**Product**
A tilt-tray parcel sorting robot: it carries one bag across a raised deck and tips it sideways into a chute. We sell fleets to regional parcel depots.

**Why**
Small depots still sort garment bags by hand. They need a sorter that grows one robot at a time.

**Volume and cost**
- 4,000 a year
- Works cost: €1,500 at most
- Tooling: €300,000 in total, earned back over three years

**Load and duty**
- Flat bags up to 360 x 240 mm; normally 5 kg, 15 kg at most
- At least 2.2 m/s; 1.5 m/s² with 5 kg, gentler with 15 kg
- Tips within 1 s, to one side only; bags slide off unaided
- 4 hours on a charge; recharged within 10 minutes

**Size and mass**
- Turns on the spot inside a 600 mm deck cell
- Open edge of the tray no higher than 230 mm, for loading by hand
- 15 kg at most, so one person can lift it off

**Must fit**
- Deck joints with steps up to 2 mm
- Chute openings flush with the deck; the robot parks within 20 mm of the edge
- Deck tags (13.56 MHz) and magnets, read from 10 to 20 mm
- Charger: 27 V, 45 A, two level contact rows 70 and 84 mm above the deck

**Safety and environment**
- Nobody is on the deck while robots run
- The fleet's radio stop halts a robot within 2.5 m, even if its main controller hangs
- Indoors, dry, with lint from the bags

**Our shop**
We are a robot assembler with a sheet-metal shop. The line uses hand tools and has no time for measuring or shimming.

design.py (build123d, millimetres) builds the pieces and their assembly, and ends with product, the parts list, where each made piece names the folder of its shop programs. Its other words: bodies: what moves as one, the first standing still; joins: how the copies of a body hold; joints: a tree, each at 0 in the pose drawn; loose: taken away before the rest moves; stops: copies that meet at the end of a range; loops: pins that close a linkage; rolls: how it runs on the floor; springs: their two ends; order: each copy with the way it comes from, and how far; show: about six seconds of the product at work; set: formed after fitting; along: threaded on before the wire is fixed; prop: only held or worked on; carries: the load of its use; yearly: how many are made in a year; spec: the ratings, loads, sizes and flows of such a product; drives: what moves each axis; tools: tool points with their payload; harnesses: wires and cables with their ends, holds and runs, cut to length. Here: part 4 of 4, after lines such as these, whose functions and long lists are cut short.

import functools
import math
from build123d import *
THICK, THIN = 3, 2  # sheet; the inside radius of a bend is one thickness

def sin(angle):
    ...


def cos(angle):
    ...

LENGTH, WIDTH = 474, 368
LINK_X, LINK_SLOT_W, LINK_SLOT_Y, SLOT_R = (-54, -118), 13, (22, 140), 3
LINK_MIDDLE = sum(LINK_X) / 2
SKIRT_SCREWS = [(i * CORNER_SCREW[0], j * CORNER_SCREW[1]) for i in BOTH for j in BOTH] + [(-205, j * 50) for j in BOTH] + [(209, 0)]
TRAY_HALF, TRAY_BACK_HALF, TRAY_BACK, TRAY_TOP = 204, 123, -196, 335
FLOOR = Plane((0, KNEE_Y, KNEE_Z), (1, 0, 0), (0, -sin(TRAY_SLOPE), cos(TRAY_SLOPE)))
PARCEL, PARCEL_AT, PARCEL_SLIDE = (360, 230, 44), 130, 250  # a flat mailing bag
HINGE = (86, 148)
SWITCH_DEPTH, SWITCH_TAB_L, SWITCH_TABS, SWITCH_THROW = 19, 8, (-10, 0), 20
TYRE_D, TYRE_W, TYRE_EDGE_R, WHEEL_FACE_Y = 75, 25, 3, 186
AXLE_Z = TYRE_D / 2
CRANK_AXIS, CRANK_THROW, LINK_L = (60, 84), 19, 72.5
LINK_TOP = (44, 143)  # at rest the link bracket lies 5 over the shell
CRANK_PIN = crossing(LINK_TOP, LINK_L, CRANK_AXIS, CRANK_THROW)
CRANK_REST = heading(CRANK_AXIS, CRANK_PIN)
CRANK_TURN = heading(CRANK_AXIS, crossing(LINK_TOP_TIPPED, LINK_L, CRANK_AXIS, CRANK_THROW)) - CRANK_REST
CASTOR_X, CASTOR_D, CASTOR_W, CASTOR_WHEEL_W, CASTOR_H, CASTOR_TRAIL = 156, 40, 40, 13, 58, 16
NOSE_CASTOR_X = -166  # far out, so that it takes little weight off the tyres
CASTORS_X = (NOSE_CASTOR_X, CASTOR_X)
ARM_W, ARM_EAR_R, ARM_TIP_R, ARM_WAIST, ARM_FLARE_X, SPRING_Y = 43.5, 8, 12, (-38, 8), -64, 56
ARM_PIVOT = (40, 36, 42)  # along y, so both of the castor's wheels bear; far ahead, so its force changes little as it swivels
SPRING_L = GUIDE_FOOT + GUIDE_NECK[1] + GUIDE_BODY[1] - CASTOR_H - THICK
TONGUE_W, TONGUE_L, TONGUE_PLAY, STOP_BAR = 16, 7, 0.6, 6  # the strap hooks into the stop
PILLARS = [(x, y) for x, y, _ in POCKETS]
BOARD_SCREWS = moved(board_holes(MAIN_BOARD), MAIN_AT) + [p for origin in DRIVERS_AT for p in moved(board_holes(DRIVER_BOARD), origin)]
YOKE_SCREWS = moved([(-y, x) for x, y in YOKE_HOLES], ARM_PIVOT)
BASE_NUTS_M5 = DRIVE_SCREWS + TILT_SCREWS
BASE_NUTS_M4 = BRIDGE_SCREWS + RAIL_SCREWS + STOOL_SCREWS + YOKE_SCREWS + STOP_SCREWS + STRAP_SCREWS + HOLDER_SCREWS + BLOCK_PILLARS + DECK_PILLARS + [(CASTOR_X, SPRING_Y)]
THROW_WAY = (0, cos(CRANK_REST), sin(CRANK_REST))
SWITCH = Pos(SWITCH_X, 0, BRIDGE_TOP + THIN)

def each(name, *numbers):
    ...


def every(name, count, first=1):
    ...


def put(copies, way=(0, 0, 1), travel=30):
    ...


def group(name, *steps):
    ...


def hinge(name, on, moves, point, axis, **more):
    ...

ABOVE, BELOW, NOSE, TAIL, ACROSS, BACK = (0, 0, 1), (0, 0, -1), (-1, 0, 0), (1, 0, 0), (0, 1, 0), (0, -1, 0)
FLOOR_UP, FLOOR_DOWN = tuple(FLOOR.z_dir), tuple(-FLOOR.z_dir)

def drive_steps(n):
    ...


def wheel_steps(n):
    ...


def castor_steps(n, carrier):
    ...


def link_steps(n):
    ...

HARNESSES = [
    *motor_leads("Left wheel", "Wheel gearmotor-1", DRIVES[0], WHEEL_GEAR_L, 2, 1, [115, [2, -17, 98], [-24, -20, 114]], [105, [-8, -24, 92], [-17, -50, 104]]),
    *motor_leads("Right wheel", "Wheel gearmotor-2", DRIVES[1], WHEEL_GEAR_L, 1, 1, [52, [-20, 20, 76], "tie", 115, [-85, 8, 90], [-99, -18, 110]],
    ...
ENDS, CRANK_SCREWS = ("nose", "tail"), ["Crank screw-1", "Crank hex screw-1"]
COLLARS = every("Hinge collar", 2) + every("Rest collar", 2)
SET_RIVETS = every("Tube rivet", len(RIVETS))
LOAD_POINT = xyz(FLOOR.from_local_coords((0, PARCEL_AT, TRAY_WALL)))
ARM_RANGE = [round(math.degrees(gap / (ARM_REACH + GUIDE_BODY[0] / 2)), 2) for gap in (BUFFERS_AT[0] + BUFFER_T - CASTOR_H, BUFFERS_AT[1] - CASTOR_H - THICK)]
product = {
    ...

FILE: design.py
    "joints": [
        hinge("left wheel", "chassis", "left wheel", (0, TYRE_W / 2 - WHEEL_FACE_Y, AXLE_Z), ACROSS),
        hinge("right wheel", "chassis", "right wheel", (0, WHEEL_FACE_Y - TYRE_W / 2, AXLE_Z), ACROSS),
        hinge("crank", "chassis", "crank", (LINK_MIDDLE, *CRANK_AXIS), TAIL, range=[0, round(CRANK_TURN)]),
        hinge("tilt", "chassis", "tray", (0, *HINGE), NOSE),
        *[hinge(f"link {n}", "crank", f"link {n}", (x, *CRANK_PIN), TAIL) for n, x in enumerate(LINK_X, 1)],  # both eyes are ball joints that work in one plane
        # The arm follows bumps and dips as the robot drives; on a level floor it drops only when the robot is lifted
        hinge("castor arm", "chassis", "castor arm", ARM_PIVOT, BACK, range=ARM_RANGE, lifted=True),
        hinge("nose swivel", "chassis", "nose castor", (NOSE_CASTOR_X, 0, CASTOR_H), ABOVE),
        hinge("tail swivel", "castor arm", "tail castor", (CASTOR_X, 0, CASTOR_H), ABOVE),
        *[hinge(f"castor wheel {2 * k + n}", f"{side} castor", f"castor wheel {2 * k + n}", (CASTORS_X[k] + CASTOR_TRAIL, 0, CASTOR_D / 2), ACROSS)
          for k, side in enumerate(ENDS) for n in (1, 2)],
        hinge("switch", "chassis", "rocker", SWITCH.position, NOSE, range=[0, SWITCH_THROW], holds_by=["Switch-1", "Switch rocker-1"]),
        {"name": "parcel", "type": "slide", "on": "tray", "moves": "parcel", "at": LOAD_POINT, "axis": list(FLOOR.y_dir), "range": [0, PARCEL_SLIDE], "loose": True},
    ],
    "loops": [{"between": [f"link {n}", "tray"], "at": [x, *LINK_TOP], "axis": list(TAIL)} for n, x in enumerate(LINK_X, 1)],
    "stops": [{"joint": "castor arm", "at": ARM_RANGE[0], "between": ["Castor arm-1", "Arm buffer-1"]},
              {"joint": "castor arm", "at": ARM_RANGE[1], "between": ["Castor arm-1", "Arm buffer-2"]},
              {"joint": "crank", "at": 0, "between": ["Tray-1", "Rest pad-1"]}],
    "springs": [{"copy": "Castor spring-1", "from": ["chassis", [CASTOR_X, SPRING_Y, CASTOR_H + THICK + SPRING_L]], "to": ["castor arm", [CASTOR_X, SPRING_Y, CASTOR_H + THICK]]}],
    "drives": [
        *[{"joint": f"{side} wheel", "by": [f"Wheel gearmotor-{n}", f"Wheel gearmotor output-{n}"], "rated": 0.95, "peak": 2.4, "speed": 640 * 6} for n, side in ((1, "left"), (2, "right"))],
        {"joint": "crank", "by": ["Tilt gearmotor-1", "Tilt gearmotor output-1"], "rated": 10, "peak": 15, "speed": 51 * 6}],
    "tools": [{"on": "Tray-1", "at": LOAD_POINT, "payload_kg": 5}],
    "carries": [{"on": ["Tray-1"], "newtons": 150, "at": LOAD_POINT}],  # the greatest load; a bag spreads it over the floor
    "rolls": {"along": list(NOSE), "wheels": [["left wheel", "Tyre-1"], ["right wheel", "Tyre-2"], *[[f"castor wheel {n}", f"Castor wheel-{n}"] for n in range(1, 5)]]},
    "harnesses": HARNESSES,
    "order": [
        {"put": ["Base plate-1"]},
        put(every("Base nut M4", len(BASE_NUTS_M4)) + every("Base nut M5", len(BASE_NUTS_M5)), BELOW, 8),
        *drive_steps(1), *drive_steps(2), put(every("Drive screw", 8) + every("Rail screw", 8)),
        put(["Castor yoke-1", "Stop pillar-1"]), put([*every("Yoke screw", len(YOKE_SCREWS)), "Stop washer-1"]), put("Arm buffer-1"),
        group("tail castor", *castor_steps(2, "Castor arm-1"), put("Pivot bush-1", BACK, 10), put("Pivot bush-2", ACROSS, 10)),
        put("@tail castor", ABOVE, 60), put("Pivot screw-1", BACK, 65), put("Pivot nut-1", ACROSS, 15),
        put("Castor spring-1"), group("guide", {"put": ["Spring guide-1"]}, put("Arm buffer-2", BELOW)), put("@guide", ABOVE, 45), put("Guide screw-1", ABOVE, 55),
        group("skirt", {"put": ["Skirt-1"]}, put(every("Skirt insert", len(PILLARS + SKIRT_SCREWS)), ABOVE, 10), put(every("Shell pillar", len(PILLARS)), ABOVE, 80)),
        put("@skirt", ABOVE, 150), put(every("Skirt screw", len(SKIRT_SCREWS)), BELOW, 15),
        group("nose castor", *castor_steps(1, "Castor stool-1"), put("Distance sensor-1", NOSE), put([*every("Distance sensor screw", 2), "Sensor baffle-1"], NOSE)),
        put("@nose castor", ABOVE, 60), put(every("Stool screw", 4)),
        put("Sensor holder-1"), put([*every("Holder screw", 4), "Floor sensor board-1", "Tag reader-1"]), put(every("Sensor screw", 4)),
        link_steps(1), link_steps(2),
        group("crank", {"put": ["Crank-1"]}, *[put(name, way) for n, way in ((1, TAIL), (2, NOSE)) for name in (f"Link washer-{n}", f"Link felt-{n}", f"@link {n}", CRANK_SCREWS[n - 1])]),
        group("stub", {"put": ["Crank stub-1"]}, put(["Crank bearing inner-1", "Crank bearing outer-1"], NOSE), put("Stub sleeve-1", TAIL, 55)),
        group("tilt drive", {"put": ["Tilt frame-1"]}, put(every("Tilt frame dowel", 2), BELOW), put(["Tilt gearmotor-1", "Tilt gearmotor output-1"], TAIL, 45), put(every("Tilt motor screw", 4), NOSE, 15),
              put("Motor sleeve-1", NOSE, 40), put("Crank key-1", [-v for v in THROW_WAY], 10), {"put": ["@crank"], "path": [[-19, 0, 0], [0, 0, 70]]}, put("@stub", NOSE, 60),
              put(every("Crank set screw", 2), (0, -sin(CRANK_REST), cos(CRANK_REST))), put("Home sensor nut-2", TAIL, 10), put("Home sensor-1", NOSE, 30), put("Home sensor nut-1", NOSE, 25)),
        put("@tilt drive", ABOVE, 80), put(every("Tilt frame screw", 4)),
        group("charging block", {"put": ["Contact block-1"]},
              *[step for n in (1, 2) for step in (group(f"strip {n}", {"put": [f"Charging strip-{n}"]}, put(each("Strip stud", n, n + 2), TAIL)), put(f"@strip {n}", TAIL))],
              put([*every("Strip nut", 4), "Lamp-1"], NOSE)),
        put(every("Block pillar", 2) + every("Deck pillar", 4), ABOVE, 100), put("@charging block", ABOVE, 60), put(every("Block screw", 2)), put(every("Strip nut", 4, 5), NOSE),
        put("Battery stop-1", ABOVE, 60), put([*every("Battery stop screw", 2), "Tie mount-3"]),
        group("electronics", {"put": ["Deck-1"]}, put(every("Board standoff", len(BOARD_SCREWS)), BELOW, 15)), put("@electronics", ABOVE, 60), put(every("Deck screw", 4)),
        group("controller", {"put": ["Main board-1"]}, put("Aerial-1")), put("@controller", ABOVE, 50), put(every("Driver board", 3), ABOVE, 50), put(every("Board screw", len(BOARD_SCREWS))),
        *[step for n, panel in ((1, []), (2, [put("Switch panel-1"), put(every("Panel screw", 2), BELOW)])) for step in (
            group(f"post {n}", {"put": [f"Hinge post-{n}"]}, put(every("Post dowel", 2, 2 * n - 1), BELOW)),
            group(f"bridge {n}", {"put": [f"Bridge-{n}"]}, put(every("Bridge dowel", 2, 2 * n - 1), BELOW), put(f"@post {n}"), put(f"Rest post-{n}"),
                  put([f"Post screw-{n}", f"Rest screw-{n}"], BELOW), put(f"Rest pad-{n}"), *panel),
            put(f"@bridge {n}", ABOVE, 120))],
        put(every("Bridge screw", 8)), put(["Switch-1", "Switch rocker-1"]),
        put("Battery-1", ABOVE, 110), put(["Battery pad-1", *every("Tie mount", 2)]), {"put": ["Battery strap-1"], "path": [[TONGUE_L, 0, 0], [0, 0, 110]]}, put(every("Strap screw", 2)),
        *wheel_steps(1), *wheel_steps(2),
        group("shell", {"put": ["Shell-1"]}, {"put": ["Window-1"], "path": [[15, 0, 0], [20, 0, -15]]}, put("Slot flap-1", BELOW)), put("@shell", ABOVE, 130), put(every("Shell screw", len(PILLARS)) + COLLARS),
        group("carrier", {"put": ["Carrier-1"]}, put(every("Tray nut", 4), FLOOR_DOWN), put("Hinge bush-1", NOSE), put("Hinge bush-2", TAIL),
              put("Cross tube-1", FLOOR_DOWN), put(SET_RIVETS, FLOOR_UP), put("Link bracket-1", FLOOR_DOWN), put(every("Link bracket screw", 2), FLOOR_UP)),
        put("@carrier"), put("Hinge pin-1", NOSE), put("Hinge pin-2", TAIL), put(every("Hinge clip", 4), ACROSS),
        put("Ear screw-1", TAIL), put("Ear screw-2", NOSE),  # driven with the carrier tipped; the second link's stud is turned until its screw runs in freely
        put("Tray-1"), put(every("Tray sleeve", 4)), put(every("Tray screw", 4), FLOOR_UP), put("Parcel-1", ABOVE, 190),
    ],
    "show": [{"move": {"roll": 500}, "seconds": 2.8}, {"move": {"crank": round(CRANK_TURN)}, "seconds": 1.4},
             {"move": {"parcel": PARCEL_SLIDE}, "seconds": 0.9}, {"light": True, "seconds": 0.8}],
    "spec": {"size": [LENGTH, None, TRAY_TOP], "grams": 12000, "volts": 24, "watts": 25, "run_hours": 4},
}
